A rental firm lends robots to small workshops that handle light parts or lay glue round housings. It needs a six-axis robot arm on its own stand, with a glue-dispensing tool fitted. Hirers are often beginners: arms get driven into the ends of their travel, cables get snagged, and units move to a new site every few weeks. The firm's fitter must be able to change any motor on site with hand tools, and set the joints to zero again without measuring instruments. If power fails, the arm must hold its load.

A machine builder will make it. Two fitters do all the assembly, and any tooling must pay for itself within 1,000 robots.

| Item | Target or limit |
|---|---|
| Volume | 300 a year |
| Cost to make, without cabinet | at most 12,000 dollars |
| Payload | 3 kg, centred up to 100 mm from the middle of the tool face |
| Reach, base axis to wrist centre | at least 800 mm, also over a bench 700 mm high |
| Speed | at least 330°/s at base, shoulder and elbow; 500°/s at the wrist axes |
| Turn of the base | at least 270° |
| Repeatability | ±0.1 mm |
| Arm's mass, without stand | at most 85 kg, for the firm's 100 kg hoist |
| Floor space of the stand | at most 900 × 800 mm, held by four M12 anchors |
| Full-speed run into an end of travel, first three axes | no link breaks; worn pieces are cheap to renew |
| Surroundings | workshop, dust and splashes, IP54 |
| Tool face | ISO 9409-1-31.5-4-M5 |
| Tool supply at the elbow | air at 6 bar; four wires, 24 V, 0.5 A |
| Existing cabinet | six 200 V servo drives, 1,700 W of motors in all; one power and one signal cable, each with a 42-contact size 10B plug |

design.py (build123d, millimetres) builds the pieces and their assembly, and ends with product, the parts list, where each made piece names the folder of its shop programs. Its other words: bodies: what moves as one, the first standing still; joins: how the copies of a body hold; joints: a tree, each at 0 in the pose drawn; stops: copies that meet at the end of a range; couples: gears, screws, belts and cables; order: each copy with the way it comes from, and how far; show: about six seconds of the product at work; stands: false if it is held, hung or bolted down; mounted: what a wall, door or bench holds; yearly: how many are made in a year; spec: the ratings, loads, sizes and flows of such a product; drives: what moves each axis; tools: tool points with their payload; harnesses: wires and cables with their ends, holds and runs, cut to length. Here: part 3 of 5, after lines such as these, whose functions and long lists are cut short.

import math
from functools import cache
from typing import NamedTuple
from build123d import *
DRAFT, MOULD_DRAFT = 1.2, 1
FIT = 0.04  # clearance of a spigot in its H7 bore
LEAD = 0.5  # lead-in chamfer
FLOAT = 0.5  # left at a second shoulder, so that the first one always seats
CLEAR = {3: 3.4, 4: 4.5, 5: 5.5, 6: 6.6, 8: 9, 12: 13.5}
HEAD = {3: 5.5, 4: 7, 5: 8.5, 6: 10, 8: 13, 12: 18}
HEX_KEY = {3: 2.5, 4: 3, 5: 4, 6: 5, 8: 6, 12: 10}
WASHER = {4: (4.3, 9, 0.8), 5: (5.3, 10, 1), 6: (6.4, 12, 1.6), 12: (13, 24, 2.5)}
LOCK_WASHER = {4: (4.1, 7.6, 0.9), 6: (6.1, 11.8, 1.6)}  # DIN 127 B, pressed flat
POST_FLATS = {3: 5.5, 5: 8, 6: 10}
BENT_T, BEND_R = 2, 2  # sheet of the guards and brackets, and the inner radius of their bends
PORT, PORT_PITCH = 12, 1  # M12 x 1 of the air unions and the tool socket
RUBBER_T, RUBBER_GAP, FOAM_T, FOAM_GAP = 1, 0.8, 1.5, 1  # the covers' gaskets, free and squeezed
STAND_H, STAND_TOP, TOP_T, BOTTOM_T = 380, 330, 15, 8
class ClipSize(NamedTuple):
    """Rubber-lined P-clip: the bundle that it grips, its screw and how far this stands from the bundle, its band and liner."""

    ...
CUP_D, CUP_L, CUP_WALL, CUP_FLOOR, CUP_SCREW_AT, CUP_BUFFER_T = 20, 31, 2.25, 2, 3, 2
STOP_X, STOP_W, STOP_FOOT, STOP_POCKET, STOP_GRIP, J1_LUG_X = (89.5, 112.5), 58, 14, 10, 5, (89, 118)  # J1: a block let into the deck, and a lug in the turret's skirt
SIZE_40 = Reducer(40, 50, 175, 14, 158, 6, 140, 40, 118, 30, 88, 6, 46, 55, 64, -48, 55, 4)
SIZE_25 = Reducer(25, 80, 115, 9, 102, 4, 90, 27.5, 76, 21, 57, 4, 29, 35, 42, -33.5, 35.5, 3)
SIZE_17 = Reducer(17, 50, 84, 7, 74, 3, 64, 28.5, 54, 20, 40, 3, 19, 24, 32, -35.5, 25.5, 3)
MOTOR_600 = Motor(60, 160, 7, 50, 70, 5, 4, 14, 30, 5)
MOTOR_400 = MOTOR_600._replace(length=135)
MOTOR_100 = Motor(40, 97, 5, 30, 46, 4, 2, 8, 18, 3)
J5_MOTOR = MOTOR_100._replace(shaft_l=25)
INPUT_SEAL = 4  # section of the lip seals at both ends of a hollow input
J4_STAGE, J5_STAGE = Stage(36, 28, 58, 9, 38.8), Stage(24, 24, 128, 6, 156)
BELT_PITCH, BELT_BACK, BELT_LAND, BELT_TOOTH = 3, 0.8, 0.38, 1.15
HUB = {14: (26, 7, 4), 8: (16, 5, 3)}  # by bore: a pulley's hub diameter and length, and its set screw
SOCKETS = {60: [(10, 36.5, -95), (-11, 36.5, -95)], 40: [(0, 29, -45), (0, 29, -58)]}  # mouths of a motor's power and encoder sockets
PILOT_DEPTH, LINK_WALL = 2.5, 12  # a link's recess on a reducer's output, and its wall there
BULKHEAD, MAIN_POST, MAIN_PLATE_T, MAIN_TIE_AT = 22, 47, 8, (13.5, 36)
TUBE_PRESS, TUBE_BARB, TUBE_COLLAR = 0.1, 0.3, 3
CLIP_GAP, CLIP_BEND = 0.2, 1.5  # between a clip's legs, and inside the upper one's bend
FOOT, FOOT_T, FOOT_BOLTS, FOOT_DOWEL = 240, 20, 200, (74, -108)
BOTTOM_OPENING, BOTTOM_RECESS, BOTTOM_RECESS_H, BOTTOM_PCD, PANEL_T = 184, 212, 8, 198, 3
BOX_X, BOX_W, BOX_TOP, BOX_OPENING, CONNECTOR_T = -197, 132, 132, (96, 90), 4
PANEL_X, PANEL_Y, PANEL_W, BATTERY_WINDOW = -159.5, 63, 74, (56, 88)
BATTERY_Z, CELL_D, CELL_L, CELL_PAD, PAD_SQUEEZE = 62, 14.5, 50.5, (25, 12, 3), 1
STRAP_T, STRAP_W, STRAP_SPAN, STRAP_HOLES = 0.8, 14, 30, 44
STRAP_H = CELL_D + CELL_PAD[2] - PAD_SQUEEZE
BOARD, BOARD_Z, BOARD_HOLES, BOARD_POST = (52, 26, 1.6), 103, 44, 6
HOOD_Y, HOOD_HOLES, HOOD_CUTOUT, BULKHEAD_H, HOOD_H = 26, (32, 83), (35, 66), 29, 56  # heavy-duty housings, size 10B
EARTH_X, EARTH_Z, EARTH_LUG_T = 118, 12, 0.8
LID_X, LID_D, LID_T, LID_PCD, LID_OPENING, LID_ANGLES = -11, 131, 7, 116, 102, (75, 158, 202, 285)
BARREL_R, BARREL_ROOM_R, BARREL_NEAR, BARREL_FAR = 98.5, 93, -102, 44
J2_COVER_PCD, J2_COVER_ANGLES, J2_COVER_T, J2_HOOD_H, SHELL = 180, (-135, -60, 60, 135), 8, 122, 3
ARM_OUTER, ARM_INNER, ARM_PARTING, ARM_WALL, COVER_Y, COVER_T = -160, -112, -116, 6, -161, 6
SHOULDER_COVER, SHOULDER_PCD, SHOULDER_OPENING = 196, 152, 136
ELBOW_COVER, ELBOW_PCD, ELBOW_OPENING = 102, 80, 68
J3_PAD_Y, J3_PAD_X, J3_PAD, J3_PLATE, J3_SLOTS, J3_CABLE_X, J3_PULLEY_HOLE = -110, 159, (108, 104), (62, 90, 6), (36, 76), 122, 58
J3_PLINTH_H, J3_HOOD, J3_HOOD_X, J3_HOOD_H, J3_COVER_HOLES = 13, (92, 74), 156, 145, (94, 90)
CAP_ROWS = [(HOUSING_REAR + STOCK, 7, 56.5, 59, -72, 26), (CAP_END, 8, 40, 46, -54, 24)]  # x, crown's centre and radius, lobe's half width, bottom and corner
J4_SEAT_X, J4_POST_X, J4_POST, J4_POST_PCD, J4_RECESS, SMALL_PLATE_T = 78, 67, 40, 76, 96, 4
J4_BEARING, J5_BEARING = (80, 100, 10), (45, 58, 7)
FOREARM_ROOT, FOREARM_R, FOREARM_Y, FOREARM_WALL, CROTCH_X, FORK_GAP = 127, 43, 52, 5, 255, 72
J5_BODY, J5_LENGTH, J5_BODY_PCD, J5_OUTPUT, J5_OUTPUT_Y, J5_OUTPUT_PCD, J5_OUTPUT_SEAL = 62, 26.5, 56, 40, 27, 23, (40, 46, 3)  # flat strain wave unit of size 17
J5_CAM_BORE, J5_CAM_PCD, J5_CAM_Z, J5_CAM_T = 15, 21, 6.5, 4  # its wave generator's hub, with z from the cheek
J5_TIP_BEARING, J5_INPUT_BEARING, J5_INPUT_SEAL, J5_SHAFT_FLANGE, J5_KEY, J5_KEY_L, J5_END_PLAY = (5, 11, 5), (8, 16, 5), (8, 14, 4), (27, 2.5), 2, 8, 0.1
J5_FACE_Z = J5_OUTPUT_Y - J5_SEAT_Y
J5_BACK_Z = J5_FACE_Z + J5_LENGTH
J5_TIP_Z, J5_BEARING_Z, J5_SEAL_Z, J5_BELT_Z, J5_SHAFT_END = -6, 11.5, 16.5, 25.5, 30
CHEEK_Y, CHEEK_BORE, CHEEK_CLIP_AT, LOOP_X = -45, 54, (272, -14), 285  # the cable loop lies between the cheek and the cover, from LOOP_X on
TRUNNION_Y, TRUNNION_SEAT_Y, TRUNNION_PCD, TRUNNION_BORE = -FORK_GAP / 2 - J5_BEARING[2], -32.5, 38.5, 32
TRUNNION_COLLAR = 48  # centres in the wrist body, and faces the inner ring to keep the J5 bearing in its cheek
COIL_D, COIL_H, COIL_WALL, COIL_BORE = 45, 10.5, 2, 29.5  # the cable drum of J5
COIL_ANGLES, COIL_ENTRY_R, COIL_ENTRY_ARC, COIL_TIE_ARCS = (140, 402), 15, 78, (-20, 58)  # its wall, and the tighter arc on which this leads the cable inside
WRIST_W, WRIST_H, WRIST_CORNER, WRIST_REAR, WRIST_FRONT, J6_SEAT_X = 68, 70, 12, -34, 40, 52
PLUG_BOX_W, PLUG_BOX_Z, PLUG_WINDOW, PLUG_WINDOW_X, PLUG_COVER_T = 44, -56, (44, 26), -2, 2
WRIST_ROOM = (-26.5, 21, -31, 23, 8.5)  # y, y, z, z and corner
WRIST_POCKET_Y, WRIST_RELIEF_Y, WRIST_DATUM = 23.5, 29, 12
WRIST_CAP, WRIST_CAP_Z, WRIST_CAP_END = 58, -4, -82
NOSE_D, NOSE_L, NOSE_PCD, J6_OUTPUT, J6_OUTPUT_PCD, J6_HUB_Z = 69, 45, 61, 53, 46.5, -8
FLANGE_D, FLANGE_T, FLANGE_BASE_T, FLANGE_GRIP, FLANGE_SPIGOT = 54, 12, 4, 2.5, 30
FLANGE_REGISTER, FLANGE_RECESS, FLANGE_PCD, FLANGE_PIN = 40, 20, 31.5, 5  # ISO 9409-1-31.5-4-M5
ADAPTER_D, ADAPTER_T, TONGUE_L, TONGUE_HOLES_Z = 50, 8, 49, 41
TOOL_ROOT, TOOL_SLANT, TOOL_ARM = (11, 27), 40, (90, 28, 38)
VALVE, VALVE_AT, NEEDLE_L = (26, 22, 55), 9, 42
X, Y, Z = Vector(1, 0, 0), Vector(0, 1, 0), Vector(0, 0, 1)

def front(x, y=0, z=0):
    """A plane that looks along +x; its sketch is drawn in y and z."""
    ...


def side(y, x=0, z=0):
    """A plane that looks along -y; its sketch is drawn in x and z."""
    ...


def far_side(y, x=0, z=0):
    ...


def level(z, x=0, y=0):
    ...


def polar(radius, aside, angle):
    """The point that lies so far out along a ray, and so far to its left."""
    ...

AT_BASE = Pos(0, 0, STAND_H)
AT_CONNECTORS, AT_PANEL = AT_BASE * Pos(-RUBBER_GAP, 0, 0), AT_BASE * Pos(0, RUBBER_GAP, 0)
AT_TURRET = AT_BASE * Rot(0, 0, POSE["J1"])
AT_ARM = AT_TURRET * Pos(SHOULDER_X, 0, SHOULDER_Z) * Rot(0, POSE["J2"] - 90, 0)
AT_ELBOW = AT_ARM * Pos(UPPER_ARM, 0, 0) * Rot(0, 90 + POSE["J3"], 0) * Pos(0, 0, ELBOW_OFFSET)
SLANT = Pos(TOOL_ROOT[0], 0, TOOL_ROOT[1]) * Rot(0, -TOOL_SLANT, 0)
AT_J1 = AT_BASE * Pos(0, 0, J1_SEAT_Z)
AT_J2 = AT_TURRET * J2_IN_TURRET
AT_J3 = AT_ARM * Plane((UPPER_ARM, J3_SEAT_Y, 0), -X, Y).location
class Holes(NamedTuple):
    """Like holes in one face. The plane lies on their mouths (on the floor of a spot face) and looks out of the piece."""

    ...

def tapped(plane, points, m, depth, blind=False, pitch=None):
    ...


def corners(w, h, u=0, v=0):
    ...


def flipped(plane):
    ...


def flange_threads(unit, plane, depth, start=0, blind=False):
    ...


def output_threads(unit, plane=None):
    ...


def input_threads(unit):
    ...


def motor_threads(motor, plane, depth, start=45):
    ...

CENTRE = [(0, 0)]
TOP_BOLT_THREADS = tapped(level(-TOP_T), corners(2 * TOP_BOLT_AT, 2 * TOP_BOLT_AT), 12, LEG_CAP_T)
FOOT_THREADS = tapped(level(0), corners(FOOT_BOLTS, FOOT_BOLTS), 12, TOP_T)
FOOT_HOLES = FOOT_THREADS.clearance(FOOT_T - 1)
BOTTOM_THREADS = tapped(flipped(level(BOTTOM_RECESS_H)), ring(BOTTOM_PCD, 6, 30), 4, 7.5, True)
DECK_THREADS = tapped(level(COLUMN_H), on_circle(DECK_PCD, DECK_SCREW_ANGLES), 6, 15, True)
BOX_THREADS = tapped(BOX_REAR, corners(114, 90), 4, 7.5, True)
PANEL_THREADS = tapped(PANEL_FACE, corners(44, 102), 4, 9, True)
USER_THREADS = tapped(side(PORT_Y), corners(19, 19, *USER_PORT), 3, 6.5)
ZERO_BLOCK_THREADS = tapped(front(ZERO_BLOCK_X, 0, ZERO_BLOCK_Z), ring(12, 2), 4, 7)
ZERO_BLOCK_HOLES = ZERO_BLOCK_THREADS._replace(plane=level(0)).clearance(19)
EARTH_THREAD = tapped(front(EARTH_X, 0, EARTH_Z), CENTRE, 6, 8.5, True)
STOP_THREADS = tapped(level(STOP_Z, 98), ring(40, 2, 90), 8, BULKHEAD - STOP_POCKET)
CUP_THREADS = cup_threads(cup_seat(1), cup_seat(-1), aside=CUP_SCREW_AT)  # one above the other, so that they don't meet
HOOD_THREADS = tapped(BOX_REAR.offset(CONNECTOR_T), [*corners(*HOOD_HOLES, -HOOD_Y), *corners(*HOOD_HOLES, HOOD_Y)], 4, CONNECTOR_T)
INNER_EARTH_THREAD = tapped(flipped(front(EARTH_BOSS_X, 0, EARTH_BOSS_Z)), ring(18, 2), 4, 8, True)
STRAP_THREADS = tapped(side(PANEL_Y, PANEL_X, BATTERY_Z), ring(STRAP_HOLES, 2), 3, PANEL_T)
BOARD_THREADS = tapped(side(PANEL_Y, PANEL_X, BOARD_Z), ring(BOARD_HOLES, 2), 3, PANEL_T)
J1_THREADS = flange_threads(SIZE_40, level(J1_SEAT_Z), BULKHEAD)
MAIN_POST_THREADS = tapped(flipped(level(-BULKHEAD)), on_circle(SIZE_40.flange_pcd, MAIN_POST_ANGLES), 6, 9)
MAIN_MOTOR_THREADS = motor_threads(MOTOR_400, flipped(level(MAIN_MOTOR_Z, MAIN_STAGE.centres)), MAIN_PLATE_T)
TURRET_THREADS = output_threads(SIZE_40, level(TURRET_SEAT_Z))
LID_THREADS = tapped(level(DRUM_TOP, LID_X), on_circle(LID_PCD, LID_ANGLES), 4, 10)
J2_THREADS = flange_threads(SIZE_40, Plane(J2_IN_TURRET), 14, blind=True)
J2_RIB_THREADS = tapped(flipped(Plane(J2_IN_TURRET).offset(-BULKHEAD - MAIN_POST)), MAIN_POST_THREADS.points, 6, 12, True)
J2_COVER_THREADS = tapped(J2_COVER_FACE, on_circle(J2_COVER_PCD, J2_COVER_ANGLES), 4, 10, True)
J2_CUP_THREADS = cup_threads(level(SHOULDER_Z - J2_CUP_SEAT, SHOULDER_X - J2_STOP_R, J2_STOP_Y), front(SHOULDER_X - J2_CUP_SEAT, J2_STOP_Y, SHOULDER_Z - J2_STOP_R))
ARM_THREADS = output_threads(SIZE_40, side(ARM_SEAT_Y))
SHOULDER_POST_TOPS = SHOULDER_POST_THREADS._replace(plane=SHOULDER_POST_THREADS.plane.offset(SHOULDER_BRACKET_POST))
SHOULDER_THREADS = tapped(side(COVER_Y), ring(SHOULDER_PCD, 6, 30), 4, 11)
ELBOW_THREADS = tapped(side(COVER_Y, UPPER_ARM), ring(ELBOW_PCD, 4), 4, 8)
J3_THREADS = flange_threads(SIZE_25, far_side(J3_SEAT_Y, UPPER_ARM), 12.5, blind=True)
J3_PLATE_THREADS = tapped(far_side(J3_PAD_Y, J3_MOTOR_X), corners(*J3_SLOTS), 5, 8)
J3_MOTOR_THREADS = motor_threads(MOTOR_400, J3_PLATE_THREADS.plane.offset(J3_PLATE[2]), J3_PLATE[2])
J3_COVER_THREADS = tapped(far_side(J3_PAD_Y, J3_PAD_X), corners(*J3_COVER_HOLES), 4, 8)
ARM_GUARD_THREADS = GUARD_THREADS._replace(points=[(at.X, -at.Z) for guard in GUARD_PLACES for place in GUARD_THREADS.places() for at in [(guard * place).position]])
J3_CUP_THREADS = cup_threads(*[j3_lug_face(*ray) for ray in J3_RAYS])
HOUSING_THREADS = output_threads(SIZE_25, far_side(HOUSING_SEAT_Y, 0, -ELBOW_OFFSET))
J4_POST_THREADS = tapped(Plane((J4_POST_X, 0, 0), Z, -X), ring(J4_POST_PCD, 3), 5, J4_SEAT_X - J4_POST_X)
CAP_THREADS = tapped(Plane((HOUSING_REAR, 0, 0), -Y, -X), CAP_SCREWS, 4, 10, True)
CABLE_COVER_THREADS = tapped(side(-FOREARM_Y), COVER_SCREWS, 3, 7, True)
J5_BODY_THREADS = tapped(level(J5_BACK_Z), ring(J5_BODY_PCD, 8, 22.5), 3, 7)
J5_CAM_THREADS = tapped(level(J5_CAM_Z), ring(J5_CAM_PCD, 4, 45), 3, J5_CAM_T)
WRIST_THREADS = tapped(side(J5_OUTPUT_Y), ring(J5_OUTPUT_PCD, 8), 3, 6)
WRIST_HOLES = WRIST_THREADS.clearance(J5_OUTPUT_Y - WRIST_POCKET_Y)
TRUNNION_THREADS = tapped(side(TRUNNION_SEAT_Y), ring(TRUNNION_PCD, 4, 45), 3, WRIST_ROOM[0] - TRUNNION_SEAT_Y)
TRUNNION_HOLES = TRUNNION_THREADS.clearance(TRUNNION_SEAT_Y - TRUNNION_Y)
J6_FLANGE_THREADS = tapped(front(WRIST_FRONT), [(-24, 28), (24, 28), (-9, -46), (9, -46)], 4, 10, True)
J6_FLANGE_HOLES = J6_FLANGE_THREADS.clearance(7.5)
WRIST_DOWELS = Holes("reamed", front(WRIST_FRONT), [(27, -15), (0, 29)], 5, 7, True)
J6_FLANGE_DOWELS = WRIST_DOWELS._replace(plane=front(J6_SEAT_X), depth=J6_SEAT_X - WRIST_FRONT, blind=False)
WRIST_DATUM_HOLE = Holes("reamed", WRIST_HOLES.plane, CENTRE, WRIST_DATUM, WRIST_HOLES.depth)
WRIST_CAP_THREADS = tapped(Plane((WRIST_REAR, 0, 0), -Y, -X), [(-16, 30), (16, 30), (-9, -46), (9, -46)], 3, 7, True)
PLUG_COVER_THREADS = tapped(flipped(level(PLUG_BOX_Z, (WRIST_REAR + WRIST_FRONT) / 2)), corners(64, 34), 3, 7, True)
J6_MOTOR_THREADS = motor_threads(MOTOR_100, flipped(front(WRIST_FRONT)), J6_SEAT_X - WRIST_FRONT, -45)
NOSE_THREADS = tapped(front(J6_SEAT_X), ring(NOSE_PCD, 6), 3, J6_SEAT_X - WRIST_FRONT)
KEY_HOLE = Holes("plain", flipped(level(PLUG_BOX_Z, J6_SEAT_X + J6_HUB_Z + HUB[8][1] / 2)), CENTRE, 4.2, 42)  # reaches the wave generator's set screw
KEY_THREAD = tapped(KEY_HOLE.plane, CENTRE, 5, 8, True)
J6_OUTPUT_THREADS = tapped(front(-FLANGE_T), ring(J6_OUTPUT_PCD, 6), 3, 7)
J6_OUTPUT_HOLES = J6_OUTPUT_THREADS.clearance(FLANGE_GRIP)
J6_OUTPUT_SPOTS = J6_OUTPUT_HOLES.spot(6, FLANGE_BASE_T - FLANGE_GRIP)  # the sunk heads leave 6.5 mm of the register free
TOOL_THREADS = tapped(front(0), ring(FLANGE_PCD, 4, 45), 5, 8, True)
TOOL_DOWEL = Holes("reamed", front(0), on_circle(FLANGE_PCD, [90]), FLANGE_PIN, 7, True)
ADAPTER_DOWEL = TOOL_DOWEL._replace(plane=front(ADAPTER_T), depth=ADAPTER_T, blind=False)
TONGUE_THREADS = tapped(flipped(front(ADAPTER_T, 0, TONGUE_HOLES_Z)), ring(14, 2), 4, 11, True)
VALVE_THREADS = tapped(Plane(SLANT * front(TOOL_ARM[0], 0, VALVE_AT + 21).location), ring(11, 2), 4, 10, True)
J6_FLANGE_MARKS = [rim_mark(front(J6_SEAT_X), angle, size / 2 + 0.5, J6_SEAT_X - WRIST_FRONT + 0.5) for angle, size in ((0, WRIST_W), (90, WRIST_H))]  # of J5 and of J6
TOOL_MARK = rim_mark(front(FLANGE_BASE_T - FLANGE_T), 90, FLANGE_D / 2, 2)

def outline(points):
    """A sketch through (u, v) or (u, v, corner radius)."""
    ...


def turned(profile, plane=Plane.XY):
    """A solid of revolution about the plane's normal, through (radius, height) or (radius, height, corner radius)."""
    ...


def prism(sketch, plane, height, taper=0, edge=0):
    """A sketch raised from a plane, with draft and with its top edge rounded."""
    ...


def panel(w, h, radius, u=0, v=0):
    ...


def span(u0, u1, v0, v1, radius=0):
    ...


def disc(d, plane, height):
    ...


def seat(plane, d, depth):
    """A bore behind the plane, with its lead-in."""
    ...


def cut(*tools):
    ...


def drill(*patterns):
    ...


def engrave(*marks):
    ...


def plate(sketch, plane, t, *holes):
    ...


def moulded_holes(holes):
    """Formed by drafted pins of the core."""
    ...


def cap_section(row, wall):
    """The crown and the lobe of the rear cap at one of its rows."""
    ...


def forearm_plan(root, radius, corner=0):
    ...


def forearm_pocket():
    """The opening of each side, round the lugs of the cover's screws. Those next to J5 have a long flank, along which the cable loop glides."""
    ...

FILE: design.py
def j5_input_shaft_profile():
    """Carries the wave generator between a bearing in the reducer's output and one in the input cover."""
    tip, shaft, spigot, (flange, t) = J5_TIP_BEARING[0] / 2, J5_MOTOR.shaft / 2, (J5_CAM_BORE - FIT) / 2, J5_SHAFT_FLANGE
    shoulder, low = J5_TIP_Z + J5_TIP_BEARING[2], J5_CAM_Z - J5_CAM_T
    return [(0, J5_TIP_Z), (tip - 0.3, J5_TIP_Z), (tip, J5_TIP_Z + 0.3), (tip, shoulder), (tip + 0.9, shoulder), (tip + 0.9, low), (spigot - LEAD, low), (spigot, low + LEAD), (spigot, J5_CAM_Z),
            (flange / 2, J5_CAM_Z), (flange / 2, J5_CAM_Z + t), (shaft + 1, J5_CAM_Z + t), (shaft + 1, J5_BEARING_Z), (shaft, J5_BEARING_Z), (shaft, J5_SHAFT_END - LEAD), (shaft - LEAD, J5_SHAFT_END), (0, J5_SHAFT_END)]


J5_KEYWAY = Plane((J5_MOTOR.shaft / 2 - 0.6 * J5_KEY, 0, J5_SHAFT_END - 1 - J5_KEY_L / 2), Z, X)  # its floor, DIN 6885


def make_j5_key():
    with BuildPart() as part:
        with BuildSketch(J5_KEYWAY):
            SlotOverall(J5_KEY_L, J5_KEY)
        extrude(amount=J5_KEY)
    return part.part


def make_j5_input_shaft():
    with BuildPart() as part:
        add(turned(j5_input_shaft_profile()))
        cut(make_j5_key())
        drill(J5_CAM_THREADS.clearance(J5_SHAFT_FLANGE[1]))
    return part.part


def trunnion_profile():
    """A hollow journal that turns with the wrist; z = 0 lies in the wrist body's recess."""
    bore, collar, journal, length = TRUNNION_BORE / 2, TRUNNION_COLLAR / 2, J5_BEARING[0] / 2, TRUNNION_HOLES.depth
    shoulder = length - J5_BEARING[2] - FLOAT
    return [(bore, 0), (collar - 0.3, 0), (collar, 0.3), (collar, shoulder), (journal, shoulder), (journal, length - 0.3), (journal - 0.3, length), (bore + LEAD, length), (bore, length - LEAD)]


def make_trunnion():
    with BuildPart() as part:
        add(turned(trunnion_profile(), TRUNNION_THREADS.plane))
        drill(TRUNNION_HOLES)
    return part.part


COIL_ENTRY = side(CHEEK_Y).location * Rot(0, 0, COIL_ANGLES[1])
COIL_BRIDGES = COIL_ENTRY * Rot(0, 0, COIL_TIE_ARCS[0]) * Pos(COIL_D / 2, 0, 0), COIL_ENTRY * Pos(COIL_D / 2 - COIL_ENTRY_R, 0, 0) * Rot(0, 0, COIL_TIE_ARCS[1]) * Pos(COIL_ENTRY_R, 0, 0)


def make_j5_cable_drum():
    """Turns with the wrist, keyed by the heads of the trunnion's screws and held by a barb. The loop winds on its wall and is tied to two closed bridges in it; from the first on the cable lies still."""
    (start, end), r = COIL_ANGLES, (COIL_D - COIL_WALL) / 2
    bore, press, barb, flange = COIL_BORE / 2, (TRUNNION_BORE + TUBE_PRESS) / 2, TRUNNION_BORE / 2 + TUBE_BARB, CHEEK_BORE / 2 - 0.75
    length, floor = TRUNNION_HOLES.depth, TRUNNION_SEAT_Y - CHEEK_Y
    with BuildPart() as part:
        add(turned([(bore, -2), (press - LEAD, -2), (barb, -0.4), (barb, -0.2), (press, -0.2), (press, length), (J5_BEARING[0] / 2, length), (J5_BEARING[0] / 2, length + FLOAT),
                    (flange, length + FLOAT), (flange, floor), (bore, floor, 1.5)], TRUNNION_THREADS.plane))
        with BuildSketch(side(CHEEK_Y + 1)):
            with BuildLine() as wall:
                CenterArc((0, 0), r, start, end - start)
                CenterArc(polar(COIL_D / 2 - COIL_ENTRY_R, 0, end), COIL_ENTRY_R - COIL_WALL / 2, end, COIL_ENTRY_ARC)
            SlotArc(wall.wire(), COIL_WALL)
        extrude(amount=COIL_H + 1)
        drill(TRUNNION_HOLES.spot(6.1, floor - length))
        cut(*[bridge * prism(panel(3 * COIL_WALL, 3.5, 0, -COIL_WALL / 2), level(z), 1.5) for bridge in COIL_BRIDGES for z in (0, 7)])
    return part.part


# ======== Wrist
def wrist_section():
    y, z, box = WRIST_W / 2, WRIST_H / 2, PLUG_BOX_W / 2
    half = [(box, PLUG_BOX_Z, 1), (box, -z - 8, 11), (y, -z + 4, WRIST_CORNER), (y, z, WRIST_CORNER)]
    return outline(half + [(-u, v, r) for u, v, r in reversed(half)])

WRIST_SIDE = side(-WRIST_W / 2)


def make_wrist_body():
    with BuildPart() as part:
        add(prism(wrist_section(), front(WRIST_REAR), WRIST_FRONT - WRIST_REAR))
        cut(prism(span(*WRIST_ROOM), front(WRIST_REAR), WRIST_FRONT - WRIST_REAR))
        cut(prism(panel(*PLUG_WINDOW, 7), level(PLUG_BOX_Z, PLUG_WINDOW_X), 26))
        cut(seat(WRIST_SIDE, TRUNNION_COLLAR + FIT, TRUNNION_SEAT_Y - WRIST_SIDE.origin.Y), disc(TRUNNION_BORE + 1, side(-22), 12))
        cut(disc(J5_BODY + 2, far_side(WRIST_RELIEF_Y), 6), seat(far_side(WRIST_RELIEF_Y), J5_OUTPUT + FIT, WRIST_RELIEF_Y - J5_OUTPUT_Y))
        drill(WRIST_HOLES._replace(points=CENTRE).spot(30, 4), WRIST_HOLES, WRIST_DATUM_HOLE, TRUNNION_THREADS, J6_FLANGE_THREADS, WRIST_DOWELS, WRIST_CAP_THREADS, PLUG_COVER_THREADS)
    return part.part


def make_j6_motor_flange():
    with BuildPart() as part:
        add(prism(wrist_section(), front(WRIST_FRONT), J6_SEAT_X - WRIST_FRONT))
        cut(seat(front(J6_SEAT_X), MOTOR_100.pilot, J6_SEAT_X - WRIST_FRONT))
        drill(J6_FLANGE_HOLES, J6_FLANGE_HOLES.spot(8, 5), J6_FLANGE_DOWELS, J6_MOTOR_THREADS, NOSE_THREADS, KEY_HOLE, KEY_THREAD)
        engrave(*J6_FLANGE_MARKS)
    return part.part


def wrist_cap_box(wall):
    side_l = WRIST_CAP - 2 * wall
    return prism(panel(side_l, side_l, 7 - wall, 0, WRIST_CAP_Z), WRIST_CAP_THREADS.plane, WRIST_REAR - WRIST_CAP_END - wall, MOULD_DRAFT, 5 - wall)


@cache
def wrist_cap_outer():
    with BuildPart() as part:
        add(prism(wrist_section(), WRIST_CAP_THREADS.plane, SHELL))
        add(wrist_cap_box(0))
    return part.part


def make_wrist_cap():
    with BuildPart() as part:
        add(wrist_cap_outer())
        cut(wrist_cap_box(SHELL))
        moulded_holes(WRIST_CAP_THREADS.clearance(SHELL))
    return part.part


def make_plug_cover():
    return plate(panel(WRIST_FRONT - WRIST_REAR, PLUG_BOX_W - 2, 2), PLUG_COVER_THREADS.plane, PLUG_COVER_T, PLUG_COVER_THREADS.clearance(PLUG_COVER_T))


def tool_flange_profile():
    back, spigot, register, recess = -FLANGE_T, (FLANGE_SPIGOT - FIT) / 2, FLANGE_REGISTER / 2, FLANGE_RECESS / 2
    return [(6, back - 2), (spigot - LEAD, back - 2), (spigot, back - 2 + LEAD), (spigot, back), (FLANGE_D / 2, back), (FLANGE_D / 2, back + FLANGE_BASE_T), (register, back + FLANGE_BASE_T),
            (register, -LEAD), (register - LEAD, 0), (recess + LEAD, 0), (recess, -LEAD), (recess, -6), (6, -6)]


def make_tool_flange():
    with BuildPart() as part:
        add(turned(tool_flange_profile(), front(0)))
        drill(J6_OUTPUT_HOLES, J6_OUTPUT_SPOTS, TOOL_THREADS, TOOL_DOWEL)
        engrave(TOOL_MARK)
    return part.part


# ======== Gaskets: rubber under stiff covers, closed-cell silicone foam under long, thin and moulded ones
def gasket(outer, inner, threads, t):
    """A frame between two outlines, with an eye round each screw."""
    with BuildPart() as part:
        with BuildSketch():
            add(outer)
            add(inner, mode=Mode.SUBTRACT)
            with Locations(*threads.points):
                Circle(threads.d / 2 + 3.5)
            add(outer, mode=Mode.INTERSECT)
            with Locations(*threads.points):
                Circle(threads.d / 2 + 0.1, mode=Mode.SUBTRACT)
        extrude(amount=t)
    return part.part


def round_gasket(d, bore, threads, t):
    return gasket(Face(Wire.make_circle(d / 2 - 0.5)), Face(Wire.make_circle(bore / 2)), threads, t)


def make_bottom_gasket():
    return round_gasket(BOTTOM_RECESS - 1, BOTTOM_OPENING, BOTTOM_THREADS, RUBBER_T)


def make_connector_gasket():
    return gasket(panel(BOX_W - 6, BOX_TOP - FOOT_T - 2, 3), panel(*BOX_OPENING, 6), BOX_THREADS, RUBBER_T)


def make_battery_gasket():
    return gasket(panel(PANEL_W, BOX_TOP - FOOT_T + 0.5, 3), panel(*BATTERY_WINDOW, 7), PANEL_THREADS, RUBBER_T)


def make_lid_gasket():
    return round_gasket(LID_D, LID_OPENING, LID_THREADS, RUBBER_T)


def make_j2_cover_gasket():
    return round_gasket(2 * BARREL_R, 2 * BARREL_ROOM_R, J2_COVER_THREADS, FOAM_T)


def make_shoulder_gasket():
    return round_gasket(SHOULDER_PCD + 20, SHOULDER_OPENING, SHOULDER_THREADS, RUBBER_T)


def make_elbow_gasket():
    return round_gasket(ELBOW_PCD + 16, ELBOW_OPENING, ELBOW_THREADS, RUBBER_T)


def make_j3_cover_gasket():
    return gasket(panel(*J3_PAD, 8), panel(J3_PAD[0] - 10, J3_PAD[1] - 10, 3), J3_COVER_THREADS, FOAM_T)


def make_cap_gasket():
    outer, inner = ((crown + lobe).face() for crown, lobe in (cap_section(CAP_ROWS[0], wall) for wall in (1, 6)))
    return gasket(outer, inner, CAP_THREADS, FOAM_T)


def make_forearm_gasket():
    return gasket(forearm_plan(FOREARM_ROOT + 0.5, FOREARM_R - 0.5, 2), forearm_pocket(), CABLE_COVER_THREADS, FOAM_T)


def make_wrist_gasket():
    return gasket(wrist_section(), panel(WRIST_CAP - 4, WRIST_CAP - 4, 5, 0, WRIST_CAP_Z), WRIST_CAP_THREADS, FOAM_T)


def make_plug_gasket():
    window = panel(*PLUG_WINDOW, 7, PLUG_WINDOW_X - PLUG_COVER_THREADS.plane.origin.X)
    return gasket(panel(WRIST_FRONT - WRIST_REAR, PLUG_BOX_W, 2), window, PLUG_COVER_THREADS, FOAM_T)


# ======== Tool
def tool_adapter_plan():
    with BuildSketch() as plan:
        Circle(ADAPTER_D / 2)
        add(span(-TOOL_ARM[1] / 2, TOOL_ARM[1] / 2, 0, TONGUE_L, 2))
        fillet(plan.vertices().filter_by_position(Axis.Y, 10, ADAPTER_D / 2), 8)
    return plan.face()


def make_tool_adapter():
    spigot = (FLANGE_RECESS - FIT) / 2
    with BuildPart() as part:
        add(prism(tool_adapter_plan(), front(0), ADAPTER_T))
        add(turned([(0, -3), (spigot - 0.3, -3), (spigot, -2.7), (spigot, 0), (0, 0)], front(0)))
        drill(TOOL_THREADS.clearance(ADAPTER_T), ADAPTER_DOWEL, TONGUE_THREADS.clearance(ADAPTER_T))
    return part.part


def tool_arm_plan():
    """A slanted bar with a notch for the adapter's tongue."""
    length, _, height = TOOL_ARM
    bar = [(SLANT * Pos(u, 0, v)).position for u, v in ((0, 0), (length, 0), (length, height), (0, height))]
    return outline([(ADAPTER_T, TOOL_ROOT[1] + 6), *[(p.X, p.Z) for p in bar], (-10, TONGUE_L + 5), (ADAPTER_T, TONGUE_L + 5, 5.5)])


def tool_arm_flutes():
    """Shallow recesses in both cheeks, along the bar and across its end."""
    length, _, height = TOOL_ARM
    place = Pos(*TOOL_ROOT) * Rot(0, 0, TOOL_SLANT)
    return [place * span(22, length - 30, 7, height - 12, 4), *[place * span(u, u + 8, 3, height - 3, 3.5) for u in (length - 24, length - 12)]]


def make_tool_arm():
    half = TOOL_ARM[1] / 2
    with BuildPart() as part:
        add(prism(tool_arm_plan(), side(half), 2 * half))
        for flute in tool_arm_flutes():
            cut(prism(flute, side(half), 2), prism(flute, side(2 - half), 2))
        drill(TONGUE_THREADS, VALVE_THREADS)
    return part.part


# ======== Bought: fasteners and bearings
@cache
def make_screw(standard, m, length):
    r, head = m / 2, HEAD[m] / 2
    shank = [(0, -length), (0.76 * r, -length), (r, 0.24 * r - length)]
    top = {"ISO4762": [(r, 0), (head, 0), (head, 0.9 * m), (head - 0.1 * m, m), (0, m)],
           "ISO7380": [(r, 0), (1.9 * r, 0), (1.9 * r, 0.1 * m), (1.5 * r, 0.36 * m), (0.85 * r, 0.55 * m), (0, 0.55 * m)],
           "ISO10642": [(r, -1.24 * r), (2.24 * r, 0), (0, 0)]}[standard]
    key = HEX_KEY[m] if standard == "ISO4762" else m / 2 + 0.5
    with BuildPart() as part:
        add(turned(shank + top))
        with BuildSketch(level(top[-1][1])):
            RegularPolygon(key / 2, 6, major_radius=False)
        extrude(amount=-0.4 * m, mode=Mode.SUBTRACT)
    return part.part


@cache
def make_washer(size):
    bore, d, t = size
    return turned([(bore / 2, 0), (d / 2, 0), (d / 2, t), (bore / 2, t)])


@cache
def make_post(m, length, stud):
    """A hexagon spacer, tapped at the top, with a stud below."""
    with BuildPart() as part:
        with BuildSketch():
            RegularPolygon(POST_FLATS[m] / 2, 6, major_radius=False, rotation=30)
        extrude(amount=length)
        cut(disc(m, level(length), -min(2 * m, length - 1)))
        add(disc(m, level(0), -stud))
    return part.part


def make_nut(m, flats, height):
    with BuildPart() as part:
        with BuildSketch():
            RegularPolygon(flats / 2, 6, major_radius=False)
            Circle(m / 2, mode=Mode.SUBTRACT)
        extrude(amount=height)
    return part.part


def clip_height(size):
    """Of the bundle's axis above the clip's seat."""
    return size.d / 2 + size.liner + size.t


def clip_fall(size):
    """How far past three quarters of a turn the band goes round the bundle."""
    loop, bend = clip_height(size) - size.t / 2, CLIP_BEND + size.t / 2
    return math.degrees(math.asin((loop - size.t - CLIP_GAP - bend) / (loop + bend)))


@cache
def make_clip(size):
    """The steel band. The bundle lies along y, and the screw on +x."""
    t, z, fall, end = size.t, clip_height(size), clip_fall(size), size.reach + size.width / 2
    loop, bend, upper = z - t / 2, CLIP_BEND + t / 2, 1.5 * t + CLIP_GAP
    x = (loop + bend) * math.cos(math.radians(fall))
    with BuildPart() as part:
        with BuildLine(Plane.XZ) as path:
            Line((end, t / 2), (0, t / 2))
            CenterArc((0, z), loop, -90, -270 - fall)
            CenterArc((x, upper + bend), bend, 180 - fall, 90 + fall)
            Line((x, upper), (end, upper))
        with BuildSketch(front(end, 0, t / 2)):
            Rectangle(size.width, t)
        sweep(path=path.line)
        cut(disc(WASHER[size.m][0], level(0, size.reach), 2 * t + CLIP_GAP))
        fillet(part.edges().filter_by(Axis.Z).group_by(Axis.X)[-1], 0.4 * size.width)
    return part.part


@cache
def make_clip_liner(size):
    """A rubber channel round the band's edges; the screw presses its lips flat on the seat."""
    with BuildPart() as part:
        with BuildSketch(Plane.YZ) as channel:
            add(span(-0.6 * size.width, 0.6 * size.width, -0.8, size.t + size.liner))
            add(panel(size.width + 0.1, size.t + 0.1, 0, 0, size.t / 2), mode=Mode.SUBTRACT)
            add(panel(size.width - 4, 1.2, 0, 0, -0.5), mode=Mode.SUBTRACT)
        extrude(amount=size.d / 3 + 1.9)
        revolve(channel.sketch, Axis((0, 0, clip_height(size)), Y), 259 + clip_fall(size))
        split(bisect_by=Plane.XY)
    return part.part


def make_dowel(d, length):
    return turned([(0, 0), (0.4 * d, 0), (d / 2, d / 10), (d / 2, length - d / 10), (0.4 * d, length), (0, length)])


def make_bearing_ring(size, outer):
    bore, d, w = size
    third = (d - bore) / 6
    if outer:
        return turned([(d / 2 - third, 0), (d / 2, 0, 0.4), (d / 2, w, 0.4), (d / 2 - third, w)])
    race, seal = bore / 2 + third, d / 2 - third - 0.05
    return turned([(bore / 2, 0, 0.4), (race, 0), (race, 0.6), (seal, 0.6), (seal, w - 0.6), (race, w - 0.6), (race, w), (bore / 2, w, 0.4)])


def make_cup_buffer(cup):
    """Its stem is larger than the crush cup's mouth."""
    r, stem = cup.d / 2, cup.d / 2 - cup.wall + 0.2
    return turned([(0, -3), (stem - LEAD, -3), (stem, -2), (stem, 0), (r, 0), (r, cup.buffer, min(1.5, cup.buffer / 2)), (0, cup.buffer)], level(cup.length))


def make_access_plug(d):
    """Its three ribs are larger than the hole."""
    stem, rib, head = d / 2 - 0.8, d / 2 + 0.6, d / 2 + 1.5
    ribs = [p for z in (-6, -4, -2) for p in ((stem, z), (rib, z + 0.7), (rib, z + 1.3), (stem, z + 1.3))]
    return turned([(0, -6), *ribs, (stem, 0), (head, 0), (head, 1.2, 0.8), (0, 1.2)])


# ======== Bought: reducers
def cup_radius(size):
    """A strain wave gear's size is its pitch diameter in tenths of an inch."""
    return 1.27 * size


@cache
def make_reducer_housing(unit):
    """Circular spline, input cover and the outer ring of the crossed roller bearing."""
    body, cup, out, top, low, hole = unit.body / 2, cup_radius(unit.size), unit.output / 2, unit.output_z - 4, -unit.depth, unit.shaft / 2 + 0.3
    with BuildPart() as part:
        add(turned([(hole, low), (body - 0.8, low), (body, low + 0.8), (body, 0), (unit.flange / 2, 0), (unit.flange / 2, unit.flange_t, 1), (body, unit.flange_t),
                    (body, top), (out + 3, top), (out + 3, top - 4), (out + 0.3, top - 4), (out + 0.3, 2), (cup + 3, 2), (cup + 3, 0.45 * low),
                    (cup + 0.3, 0.45 * low), (cup + 0.3, 0.8 * low), (hole, 0.8 * low)]))
        cut(disc(unit.shaft + 2 * INPUT_SEAL, level(low), INPUT_SEAL))
        drill(flange_threads(unit, level(0), 0).clearance(unit.flange_t))
    return part.part


@cache
def make_reducer_output(unit):
    """The bearing's inner ring with the flexible cup."""
    cup, out, hole, rim = cup_radius(unit.size), unit.output / 2, unit.shaft / 2 + 0.3, -0.75 * unit.depth
    with BuildPart() as part:
        add(turned([(hole, 2.3), (cup - 0.8, 2.3), (cup - 0.8, rim), (cup, rim), (cup, 2.3), (out, 2.3), (out, unit.output_z - LEAD), (out - LEAD, unit.output_z), (hole, unit.output_z)]))
        cut(disc(unit.shaft + 2 * INPUT_SEAL, level(unit.output_z), -INPUT_SEAL - 1))
        drill(output_threads(unit))
    return part.part


@cache
def make_reducer_input(unit):
    """The hollow shaft with the wave generator."""
    cam, shaft, low, top = cup_radius(unit.size) - 1.1, unit.shaft / 2, -unit.depth, unit.output_z + 1
    with BuildPart() as part:
        add(turned([(unit.bore / 2, unit.input_z), (unit.input / 2, unit.input_z), (unit.input / 2, low - 0.4), (shaft, low - 0.4), (shaft, 0.72 * low), (cam, 0.72 * low),
                    (cam, 0.48 * low), (shaft, 0.48 * low), (shaft, top), (unit.bore / 2, top)]))
        drill(input_threads(unit))
    return part.part


@cache
def make_reducer_seal(unit):
    out, top = unit.output / 2, unit.output_z - 4
    return turned([(out + 2.2, top - 4), (out + 3, top - 4), (out + 3, top), (out + 0.6, top), (out + 0.05, top - 3), (out + 1, top - 3), (out + 1.4, top - 1), (out + 2.2, top - 1)])


@cache
def make_lip_seal(bore, d, w):
    """Its back lies on z = 0, and its lip looks up, at the grease."""
    shaft, case = bore / 2, d / 2
    return turned([(shaft + 0.6, 0), (case, 0), (case, w), (case - 0.8, w), (case - 0.8, 1), (shaft + 1.4, 1), (shaft + 1, w - 1), (shaft, w - 1), (shaft, w - 1.3)])


def input_seals(unit, housing, output):
    """One in the housing and one in the output; both run on the hollow input."""
    places = housing * level(-unit.depth).location, output * flipped(level(unit.output_z - 1)).location
    return [place * make_lip_seal(unit.shaft, unit.shaft + 2 * INPUT_SEAL, INPUT_SEAL) for place in places]


def keyed_shaft(motor, start, end):
    """A motor's shaft end with its parallel key (DIN 6885), which lies along +x."""
    add(disc(motor.shaft, level(start), end - start))
    add(prism(span(0, motor.shaft / 2 + 0.4 * motor.key, -motor.key / 2, motor.key / 2), level(5), end - 6))


def keyed_bore(motor, start, end):
    cut(disc(motor.shaft, level(start), end - start), prism(span(0, motor.shaft / 2 + 0.46 * motor.key, -motor.key / 2, motor.key / 2), level(start), end - start))


def make_j5_reducer_housing():
    """Circular spline and the outer ring of the crossed roller bearing."""
    body, out, cup, low = J5_BODY / 2, J5_OUTPUT / 2 + 0.3, cup_radius(17) + 0.3, J5_FACE_Z + 3
    with BuildPart() as part:
        add(turned([(out, low), (body - LEAD, low), (body, low + LEAD), (body, J5_BACK_Z - LEAD), (body - LEAD, J5_BACK_Z), (cup, J5_BACK_Z), (cup, -2.3), (out, -2.3)]))
        cut(disc(J5_OUTPUT_SEAL[1], level(low), J5_OUTPUT_SEAL[2]))
        drill(J5_BODY_THREADS)
    return part.part


def make_j5_reducer_output():
    """The bearing's inner ring with the flexible cup, and a seat for the input shaft's small bearing."""
    out, cup, rim, bore, floor = J5_OUTPUT / 2, cup_radius(17), J5_BACK_Z - FLOAT, J5_TIP_BEARING[1] / 2, J5_TIP_Z - J5_END_PLAY
    with BuildPart() as part:
        add(turned([(0, J5_FACE_Z), (out - LEAD, J5_FACE_Z), (out, J5_FACE_Z + LEAD), (out, -2), (cup, -2), (cup, rim), (cup - 0.8, rim), (cup - 0.8, -0.5),
                    (bore, -0.5), (bore, floor), (bore - 0.9, floor), (bore - 0.9, floor - 1), (0, floor - 1)]))
        drill(WRIST_THREADS._replace(plane=flipped(level(J5_FACE_Z))))
    return part.part


def make_j5_reducer_input():
    """The wave generator."""
    bore, recess, cam, low, top = J5_CAM_BORE / 2, J5_SHAFT_FLANGE[0] / 2 + 1, cup_radius(17) - 1.1, J5_CAM_Z - J5_CAM_T, J5_BACK_Z - 1
    with BuildPart() as part:
        add(turned([(bore, low), (cam, low), (cam, top), (recess, top), (recess, J5_CAM_Z), (bore, J5_CAM_Z)]))
        drill(J5_CAM_THREADS)
    return part.part


def make_j6_reducer_housing():
    spigot, cup, out = (MOTOR_100.pilot - FIT) / 2, cup_radius(14) + 0.3, J6_OUTPUT / 2 + 0.3
    holes = NOSE_THREADS._replace(plane=level(0)).clearance(24)
    with BuildPart() as part:
        add(turned([(8.3, -3), (spigot, -3), (spigot, 0), (NOSE_D / 2, 0), (NOSE_D / 2, NOSE_L, 0.6), (out, NOSE_L), (out, 29.7), (cup, 29.7), (cup, 3), (8.3, 3)]))
        drill(holes, holes.spot(6, NOSE_L))
    return part.part


def make_j6_reducer_output():
    cup, out, face = cup_radius(14), J6_OUTPUT / 2, NOSE_L + 1
    with BuildPart() as part:
        add(turned([(0, 30), (cup - 0.8, 30), (cup - 0.8, 4), (cup, 4), (cup, 30), (out, 30), (out, face), (FLANGE_SPIGOT / 2, face), (FLANGE_SPIGOT / 2, face - 3), (0, face - 3)]))
        drill(J6_OUTPUT_THREADS._replace(plane=level(face)))
    return part.part


def make_j6_reducer_input():
    (hub, hub_l, screw), cam = HUB[MOTOR_100.shaft], cup_radius(14) - 1.1
    with BuildPart() as part:
        add(turned([(0, J6_HUB_Z), (hub / 2, J6_HUB_Z), (hub / 2, 5), (cam, 5), (cam, 12), (0, 12)]))
        keyed_bore(MOTOR_100, J6_HUB_Z, MOTOR_100.shaft_l + WRIST_FRONT - J6_SEAT_X)
        cut(disc(screw, far_side(0, 0, J6_HUB_Z + hub_l / 2), hub))
    return part.part


# ======== Bought: motors, pulleys and belts
@cache
def make_motor(motor):
    """Stator, brake and encoder cap, with the two sockets on the +y side."""
    large = motor.frame == 60
    holes = motor_threads(motor, level(-motor.flange_t), 0).clearance(motor.flange_t)
    with BuildPart() as part:
        with BuildSketch() as frame:
            Rectangle(motor.frame, motor.frame)
            chamfer(frame.vertices(), 5 if large else 3)
        extrude(amount=-motor.flange_t)
        for start, end, less in ((motor.flange_t, 0.55 * motor.length, 1), (0.55 * motor.length, 0.86 * motor.length, 0), (0.86 * motor.length, motor.length, 3)):
            with BuildSketch(level(-start)) as body:
                Rectangle(motor.frame - less, motor.frame - less)
                chamfer(body.vertices(), 18 if large else 13.5)
            extrude(amount=start - end)
        add(disc(motor.pilot - FIT, level(0), 2.5))
        if large:
            add(prism(span(-19, 19, 20, 43, 2), level(SOCKETS[60][0][2]), -20))
        else:
            add(prism(span(-6, 6, 18, SOCKETS[40][0][1]), level(-38), -27))
        cut(disc(motor.shaft + 0.1, level(3), -0.95 * motor.length), disc(0.5 * motor.frame + 1, level(-14), -0.45 * motor.length), disc(0.7 * motor.frame + 1, level(-0.7 * motor.length + 0.5), -5))
        drill(holes)
    return part.part


@cache
def make_rotor(motor):
    """Shaft, magnets and brake disc."""
    with BuildPart() as part:
        keyed_shaft(motor, -0.9 * motor.length, motor.shaft_l)
        add(disc(0.5 * motor.frame, level(-14.5), 1 - 0.45 * motor.length))
        add(disc(0.7 * motor.frame, level(-0.7 * motor.length), -4))
    return part.part


def pitch_radius(teeth):
    return teeth * BELT_PITCH / (2 * math.pi)


def toothed_rim(teeth, width, start, flanges):
    """3MGT teeth, with a flange below (0), above (1) or on both sides."""
    tip = pitch_radius(teeth) - BELT_LAND
    with BuildSketch() as rim:
        Circle(tip)
        with PolarLocations(tip - 0.28, teeth):
            Circle(1, mode=Mode.SUBTRACT)
    add(prism(rim.sketch, level(start), width + 3))
    add([disc(2 * tip + 3.4, level(start + end * (width + 2)), 1) for end in flanges])


@cache
def make_hub_pulley(teeth, width, motor, flanges=(0,)):
    """With one flange, next to the hub, its free end is open to the belt."""
    hub, hub_l, screw = HUB[motor.shaft]
    with BuildPart() as part:
        add(disc(hub, level(0), hub_l))
        toothed_rim(teeth, width, hub_l, flanges)
        keyed_bore(motor, 0, hub_l + width + 3)
        cut(disc(screw, far_side(0, 0, hub_l / 2), hub))
    return part.part


def set_screw_thread(motor, z=0):
    hub, hub_l, screw = HUB[motor.shaft]
    return tapped(far_side(hub / 2 - 0.5, 0, z + hub_l / 2), CENTRE, screw, (hub - motor.shaft) / 2 - 0.5)


@cache
def make_set_screw(motor):
    thread = set_screw_thread(motor)
    with BuildPart() as part:
        add(disc(thread.d, thread.plane, -thread.depth))
        with BuildSketch(thread.plane):
            RegularPolygon(thread.d / 4, 6, major_radius=False)
        extrude(amount=-2, mode=Mode.SUBTRACT)
    return part.part


def make_j5_input_pulley():
    """Has no hub: its set screw lies sunk under the teeth. Its one flange is next to the input cover."""
    hub, hub_l, screw = HUB[J5_MOTOR.shaft]
    with BuildPart() as part:
        toothed_rim(J5_STAGE.driven, J5_STAGE.width, 0, (1,))
        keyed_bore(J5_MOTOR._replace(key=J5_KEY), 0, J5_STAGE.width + 3)
        cut(disc(screw, far_side(0, 0, hub_l / 2), hub))
    return part.part


PULLEY_WEB = {SIZE_40: 15.5, SIZE_25: 7.5, SIZE_17: 11.5}


@cache
def make_ring_pulley(unit, stage):
    """Sits on a reducer's hollow input, in the reducer's frame. Its one flange is next to the reducer."""
    back = unit.input_z - stage.width - 2.5
    with BuildPart() as part:
        add(disc(unit.input + 3, level(unit.input_z), 3))
        toothed_rim(stage.driven, stage.width, back, (1,))
        cut(disc(unit.input + FIT, level(unit.input_z), 3), disc(unit.bore, level(back), 30))
        cut(disc(unit.input_pcd + HEAD[unit.input_m] + 1, level(unit.input_z - PULLEY_WEB[unit]), -10))
        drill(input_threads(unit).clearance(PULLEY_WEB[unit]))
    return part.part


@cache
def make_belt(stage):
    """Round the driven pulley at the origin and the motor's on +x."""
    r1, r2, c = pitch_radius(stage.driven), pitch_radius(stage.driver), stage.centres
    lean = math.asin((r1 - r2) / c)
    run, wrap = c * math.cos(lean), r2 * (math.pi - 2 * lean)

    def at(s, h):
        """The point that lies s along the loop and h outside the pitch line."""
        if s < run:
            return (r1 + h) * math.sin(lean) + s * math.cos(lean), (r1 + h) * math.cos(lean) - s * math.sin(lean)
        if s < run + wrap:
            turn = lean + (s - run) / r2
            return c + (r2 + h) * math.sin(turn), (r2 + h) * math.cos(turn)
        if s < 2 * run + wrap:
            s -= run + wrap
            return c + (r2 + h) * math.sin(lean) - s * math.cos(lean), -(r2 + h) * math.cos(lean) - s * math.sin(lean)
        turn = math.pi - lean + (s - 2 * run - wrap) / r1
        return (r1 + h) * math.sin(turn), (r1 + h) * math.cos(turn)

    tooth = [(-0.95, 0), (-0.45, BELT_TOOTH), (0.45, BELT_TOOTH), (0.95, 0)]
    a, b, d, e = (at(s, BELT_BACK) for s in (0, run, run + wrap, 2 * run + wrap))
    with BuildPart() as part:
        with BuildSketch():
            with BuildLine():
                Line(b, a)
                ThreePointArc(a, (-r1 - BELT_BACK, 0), e)
                Line(e, d)
                ThreePointArc(d, (c + r2 + BELT_BACK, 0), b)
            make_face()
            first = (run + wrap / 2) % BELT_PITCH
            Polygon(*[at(first + k * BELT_PITCH + u, -BELT_LAND - h) for k in range(stage.teeth) for u, h in tooth][::-1], align=None, mode=Mode.SUBTRACT)
        extrude(amount=stage.width / 2, both=True)
    return part.part


def belt_z(unit, stage):
    return unit.input_z - 1 - stage.width / 2

def on_shaft(belt, stage, motor):
    """Where a hub pulley sits for a belt whose middle lies so far from the motor's flange."""
    return Pos(0, 0, belt - HUB[motor.shaft][1] - 1.5 - stage.width / 2)


# ======== Bought: connectors, cells and the tool's valve
def make_bulkhead():
    """Heavy-duty housing 10B with its insert and two locking levers."""
    with BuildPart() as part:
        add(prism(panel(43, 93, 4), level(0), 5))
        add(prism(panel(43, 73, 5), level(0), BULKHEAD_H))
        for way in (1, -1):
            add(prism(outline([(8 * way, 14, 3), (36 * way, 14, 3), (36 * way, BULKHEAD_H - 0.5), (14 * way, BULKHEAD_H - 0.5)]), front(-23.5), 47))
        drill(Holes("plain", level(5), corners(*HOOD_HOLES), CLEAR[4], 5))
    return part.part


def make_hood():
    """The cable's hood, with its gland at the top."""
    with BuildPart() as part:
        add(prism(panel(43, 73, 5), level(BULKHEAD_H), 14))
        add(prism(panel(41, 71, 7), level(BULKHEAD_H + 14), HOOD_H - 14, 2, 4))
        with BuildSketch(level(BULKHEAD_H + HOOD_H)):
            RegularPolygon(12, 6, major_radius=False)
        extrude(amount=8)
        add(turned([(0, 0), (10, 0), (10, 8, 3), (0, 8)], level(BULKHEAD_H + HOOD_H + 8)))
    return part.part


def make_user_socket():
    with BuildPart() as part:
        add(prism(panel(26, 26, 3), level(0), 2))
        add(turned([(0, -12), (7.8, -12), (7.8, 0), (9, 0), (9, 12), (0, 12)]))
        drill(Holes("plain", level(2), corners(19, 19), CLEAR[3], 2))
    return part.part


def make_socket_cap():
    return turned([(0, 12), (8.97, 12), (8.97, 7), (10.3, 7), (10.3, 15, 1.5), (0, 15)])


def make_air_union():
    with BuildPart() as part:
        add(turned([(2, -14), (5, -14), (5, -8), (PORT / 2, -8), (PORT / 2, 9), (3.5, 9), (3.5, 7.5), (4.2, 7.5), (4.2, 6), (2, 6)]))
        with BuildSketch():
            RegularPolygon(7, 6, major_radius=False)
            Circle(2, mode=Mode.SUBTRACT)
        extrude(amount=5)
    return part.part


def make_air_collet():
    return turned([(2, 6), (4.2, 6), (4.2, 7.5), (3.5, 7.5), (3.5, 11), (5.5, 11), (5.5, 13, 0.6), (2, 13)])


def make_tool_socket():
    with BuildPart() as part:
        add(turned([(0, -10), (PORT / 2, -10), (PORT / 2, 0), (7, 0), (7, 13), (5.5, 13), (5.5, 6), (0, 6)]))
        with BuildSketch():
            RegularPolygon(8, 6, major_radius=False)
        extrude(amount=5)
    return part.part


def make_cell():
    return turned([(0, 0), (CELL_D / 2, 0, 0.6), (CELL_D / 2, CELL_L, 0.6), (0, CELL_L)], side(CELL_L / 2, 0, CELL_D / 2))


def make_cell_pad():
    return prism(panel(*CELL_PAD[:2], 0), level(STRAP_H - CELL_PAD[2]), CELL_PAD[2])


VALVE_PORTS = tapped(front(VALVE[0]), [(0, 7), (0, 46)], 5, 5)
NOZZLE_THREAD = tapped(flipped(level(0, VALVE[0] / 2)), CENTRE, 6, 6)
STROKE_THREAD = tapped(level(VALVE[2], VALVE[0] / 2), CENTRE, 6, 6)
BLEED_THREAD = tapped(side(-VALVE[1] / 2, VALVE[0] / 2, VALVE[2] - 5.5), CENTRE, 4, 7)


def make_valve():
    holes = Holes("plain", front(22, 0, 21), VALVE_THREADS.points, CLEAR[4], 22)
    with BuildPart() as part:
        add(prism(panel(*VALVE[:2], 2, VALVE[0] / 2), level(0), VALVE[2], edge=1.5))
        drill(holes, holes.spot(7.5, 5), VALVE_PORTS, NOZZLE_THREAD, STROKE_THREAD, BLEED_THREAD)
    return part.part


def make_nozzle():
    return turned([(0, -5), (3, -5), (3, 0), (6, 0), (6, 10), (4, 12), (3, 24), (0.8, 26), (0.8, NEEDLE_L), (0, NEEDLE_L)])


def make_stroke_knob():
    return turned([(0, -5), (3, -5), (3, 0), (6, 0), (6, 7, 1), (0, 7)])


def make_valve_elbow():
    with BuildPart() as part:
        add(turned([(0, -4), (2.5, -4), (2.5, 0), (4.5, 0), (4.5, 13), (0, 13)]))
        add(turned([(0, -6), (5.5, -6, 3), (5.5, 14), (2, 14), (2, 6), (0, 6)], side(0, 0, 13)))
    return part.part


# ======== Fastenings: the body that carries them, their frame, the threads they go into, and their sizes
# Screws of reducers and of the stop block are of grade 12.9, and their washers of 300 HV; screws, set screws and posts are set with medium threadlocker, but for the earth screws; neither is listed
class Screws(NamedTuple):
    body: str
    frame: Location
    threads: Holes
    grip: float
    length: float
    standard: str = "ISO4762"
    finish: str = "blackened steel"


class Posts(NamedTuple):
    body: str
    frame: Location
    threads: Holes
    length: float
    stud: float


class Clips(NamedTuple):
    body: str
    frame: Location
    threads: Holes
    size: ClipSize
    toward: Vector  # from the bundle to the screw

    def places(self):
        """Under the bundle, which lies along y."""
        return [self.frame * Plane(at.position, self.toward, self.threads.plane.z_dir).location * Pos(-self.size.reach, 0, 0) for at in self.threads.places()]


ORANGE, GREY, BLACK = "#f9a012 paint", "#2b3743 paint", "#191b1d paint"
J4_POST_TOPS = J4_POST_THREADS._replace(plane=J4_POST_THREADS.plane.offset(J4_POST))
EARTH_GRIP = EARTH_LUG_T + LOCK_WASHER[4][2]
BOARD_POST_TOPS = BOARD_THREADS._replace(plane=BOARD_THREADS.plane.offset(BOARD_POST))

SCREWS = {
    "Top plate bolt": Screws("base", AT_BASE, TOP_BOLT_THREADS, TOP_T, 30),
    "Foot bolt": Screws("base", AT_BASE, FOOT_THREADS, FOOT_HOLES.depth + WASHER[12][2], 35),
    "Bottom cover screw": Screws("base", AT_BASE, BOTTOM_THREADS, PANEL_T + RUBBER_GAP, 10, "ISO7380"),
    "Deck screw": Screws("base", AT_BASE, DECK_THREADS, BULKHEAD, 35),
    "Connector plate screw": Screws("base", AT_BASE, BOX_THREADS, CONNECTOR_T + RUBBER_GAP, 10),
    "Bulkhead screw": Screws("base", AT_CONNECTORS, HOOD_THREADS, 5, 10),
    "Battery panel screw": Screws("base", AT_BASE, PANEL_THREADS, PANEL_T + RUBBER_GAP, 10),
    "Strap screw": Screws("base", AT_PANEL, STRAP_THREADS, STRAP_T, 4, "ISO7380"),
    "Board screw": Screws("base", AT_PANEL, BOARD_POST_TOPS, BOARD[2], 6, "ISO7380"),
    "User socket screw": Screws("base", AT_BASE, USER_THREADS, 2, 8, "ISO7380", "zinc steel"),
    "Earth screw": Screws("base", AT_BASE, EARTH_THREAD, WASHER[6][2] + LOCK_WASHER[6][2], 10, "ISO7380", "brass"),
    "Inner earth screw": Screws("base", AT_BASE, INNER_EARTH_THREAD, EARTH_GRIP, 8, "ISO7380", "brass"),
    "Zero block screw": Screws("base", AT_BASE, ZERO_BLOCK_THREADS, ZERO_BLOCK_HOLES.depth, 25, finish=GREY),
    "Stop block screw": Screws("base", AT_BASE, STOP_THREADS, STOP_GRIP, 16),
    "Left cup screw": Screws("base", AT_BASE, CUP_THREADS[0], CUP_FLOOR, 8, "ISO7380"),
    "Right cup screw": Screws("base", AT_BASE, CUP_THREADS[1], CUP_FLOOR, 8, "ISO7380"),
    "J1 flange screw": Screws("base", AT_BASE, J1_THREADS, SIZE_40.flange_t, 25),
    "J1 pulley screw": Screws("J1 input", AT_J1, input_threads(SIZE_40), PULLEY_WEB[SIZE_40], 20),
    "J1 motor screw": Screws("base", AT_J1, MAIN_MOTOR_THREADS, MOTOR_400.flange_t, 14),
    "J1 plate screw": Screws("base", AT_J1, MAIN_POST_THREADS, MAIN_POST + MAIN_PLATE_T + WASHER[6][2], 65),
    "J1 output screw": Screws("turret", AT_TURRET, TURRET_THREADS, LINK_WALL + WASHER[6][2], 25),
    "Turret lid screw": Screws("turret", AT_TURRET, LID_THREADS, LID_T - 2.5 + RUBBER_GAP, 12, "ISO7380"),
    "Upper J2 cup screw": Screws("turret", AT_TURRET, J2_CUP_THREADS[0], CUP_FLOOR, 8, "ISO7380"),
    "Lower J2 cup screw": Screws("turret", AT_TURRET, J2_CUP_THREADS[1], CUP_FLOOR, 8, "ISO7380"),
    "J2 flange screw": Screws("turret", AT_TURRET, J2_THREADS, SIZE_40.flange_t, 25),
    "J2 pulley screw": Screws("J2 input", AT_J2, input_threads(SIZE_40), PULLEY_WEB[SIZE_40], 20),
    "J2 motor screw": Screws("turret", AT_J2, MAIN_MOTOR_THREADS, MOTOR_600.flange_t, 14),
    "J2 plate screw": Screws("turret", AT_TURRET, J2_RIB_THREADS, MAIN_PLATE_T + WASHER[6][2], 20),
    "J2 cover screw": Screws("turret", AT_TURRET, J2_COVER_THREADS, J2_COVER_T + FOAM_GAP, 16, "ISO7380"),
    "J2 output screw": Screws("upper arm", AT_ARM, ARM_THREADS, LINK_WALL + WASHER[6][2], 25),
    "Shoulder cover screw": Screws("upper arm", AT_ARM, SHOULDER_THREADS, COVER_T - 2.5 + RUBBER_GAP, 12, "ISO7380"),
    "Elbow cover screw": Screws("upper arm", AT_ARM, ELBOW_THREADS, COVER_T - 2.5 + RUBBER_GAP, 12, "ISO7380"),
    "Guard screw": Screws("upper arm", AT_ARM, ARM_GUARD_THREADS, ARM_WALL, 10, "ISO10642"),
    "Shoulder bracket screw": Screws("upper arm", AT_ARM, SHOULDER_POST_TOPS, BENT_T, 8, "ISO7380"),
    "Upper J3 cup screw": Screws("upper arm", AT_ARM, J3_CUP_THREADS[0], CUP_FLOOR, 8, "ISO7380"),
    "Lower J3 cup screw": Screws("upper arm", AT_ARM, J3_CUP_THREADS[1], CUP_FLOOR, 8, "ISO7380"),
    "J3 flange screw": Screws("upper arm", AT_ARM, J3_THREADS, SIZE_25.flange_t, 20, finish=ORANGE),
    "J3 pulley screw": Screws("J3 input", AT_J3, input_threads(SIZE_25), PULLEY_WEB[SIZE_25], 12),
    "J3 motor screw": Screws("upper arm", AT_ARM, J3_MOTOR_THREADS, MOTOR_400.flange_t, 12),
    "J3 plate screw": Screws("upper arm", AT_ARM, J3_PLATE_THREADS, J3_PLATE[2] + WASHER[5][2], 14, "ISO7380"),
    "J3 cover screw": Screws("upper arm", AT_ARM, J3_COVER_THREADS, J3_PLINTH_H + FOAM_GAP, 20, "ISO7380"),
    "J3 output screw": Screws("elbow", AT_ELBOW, HOUSING_THREADS, LINK_WALL + WASHER[4][2], 20),
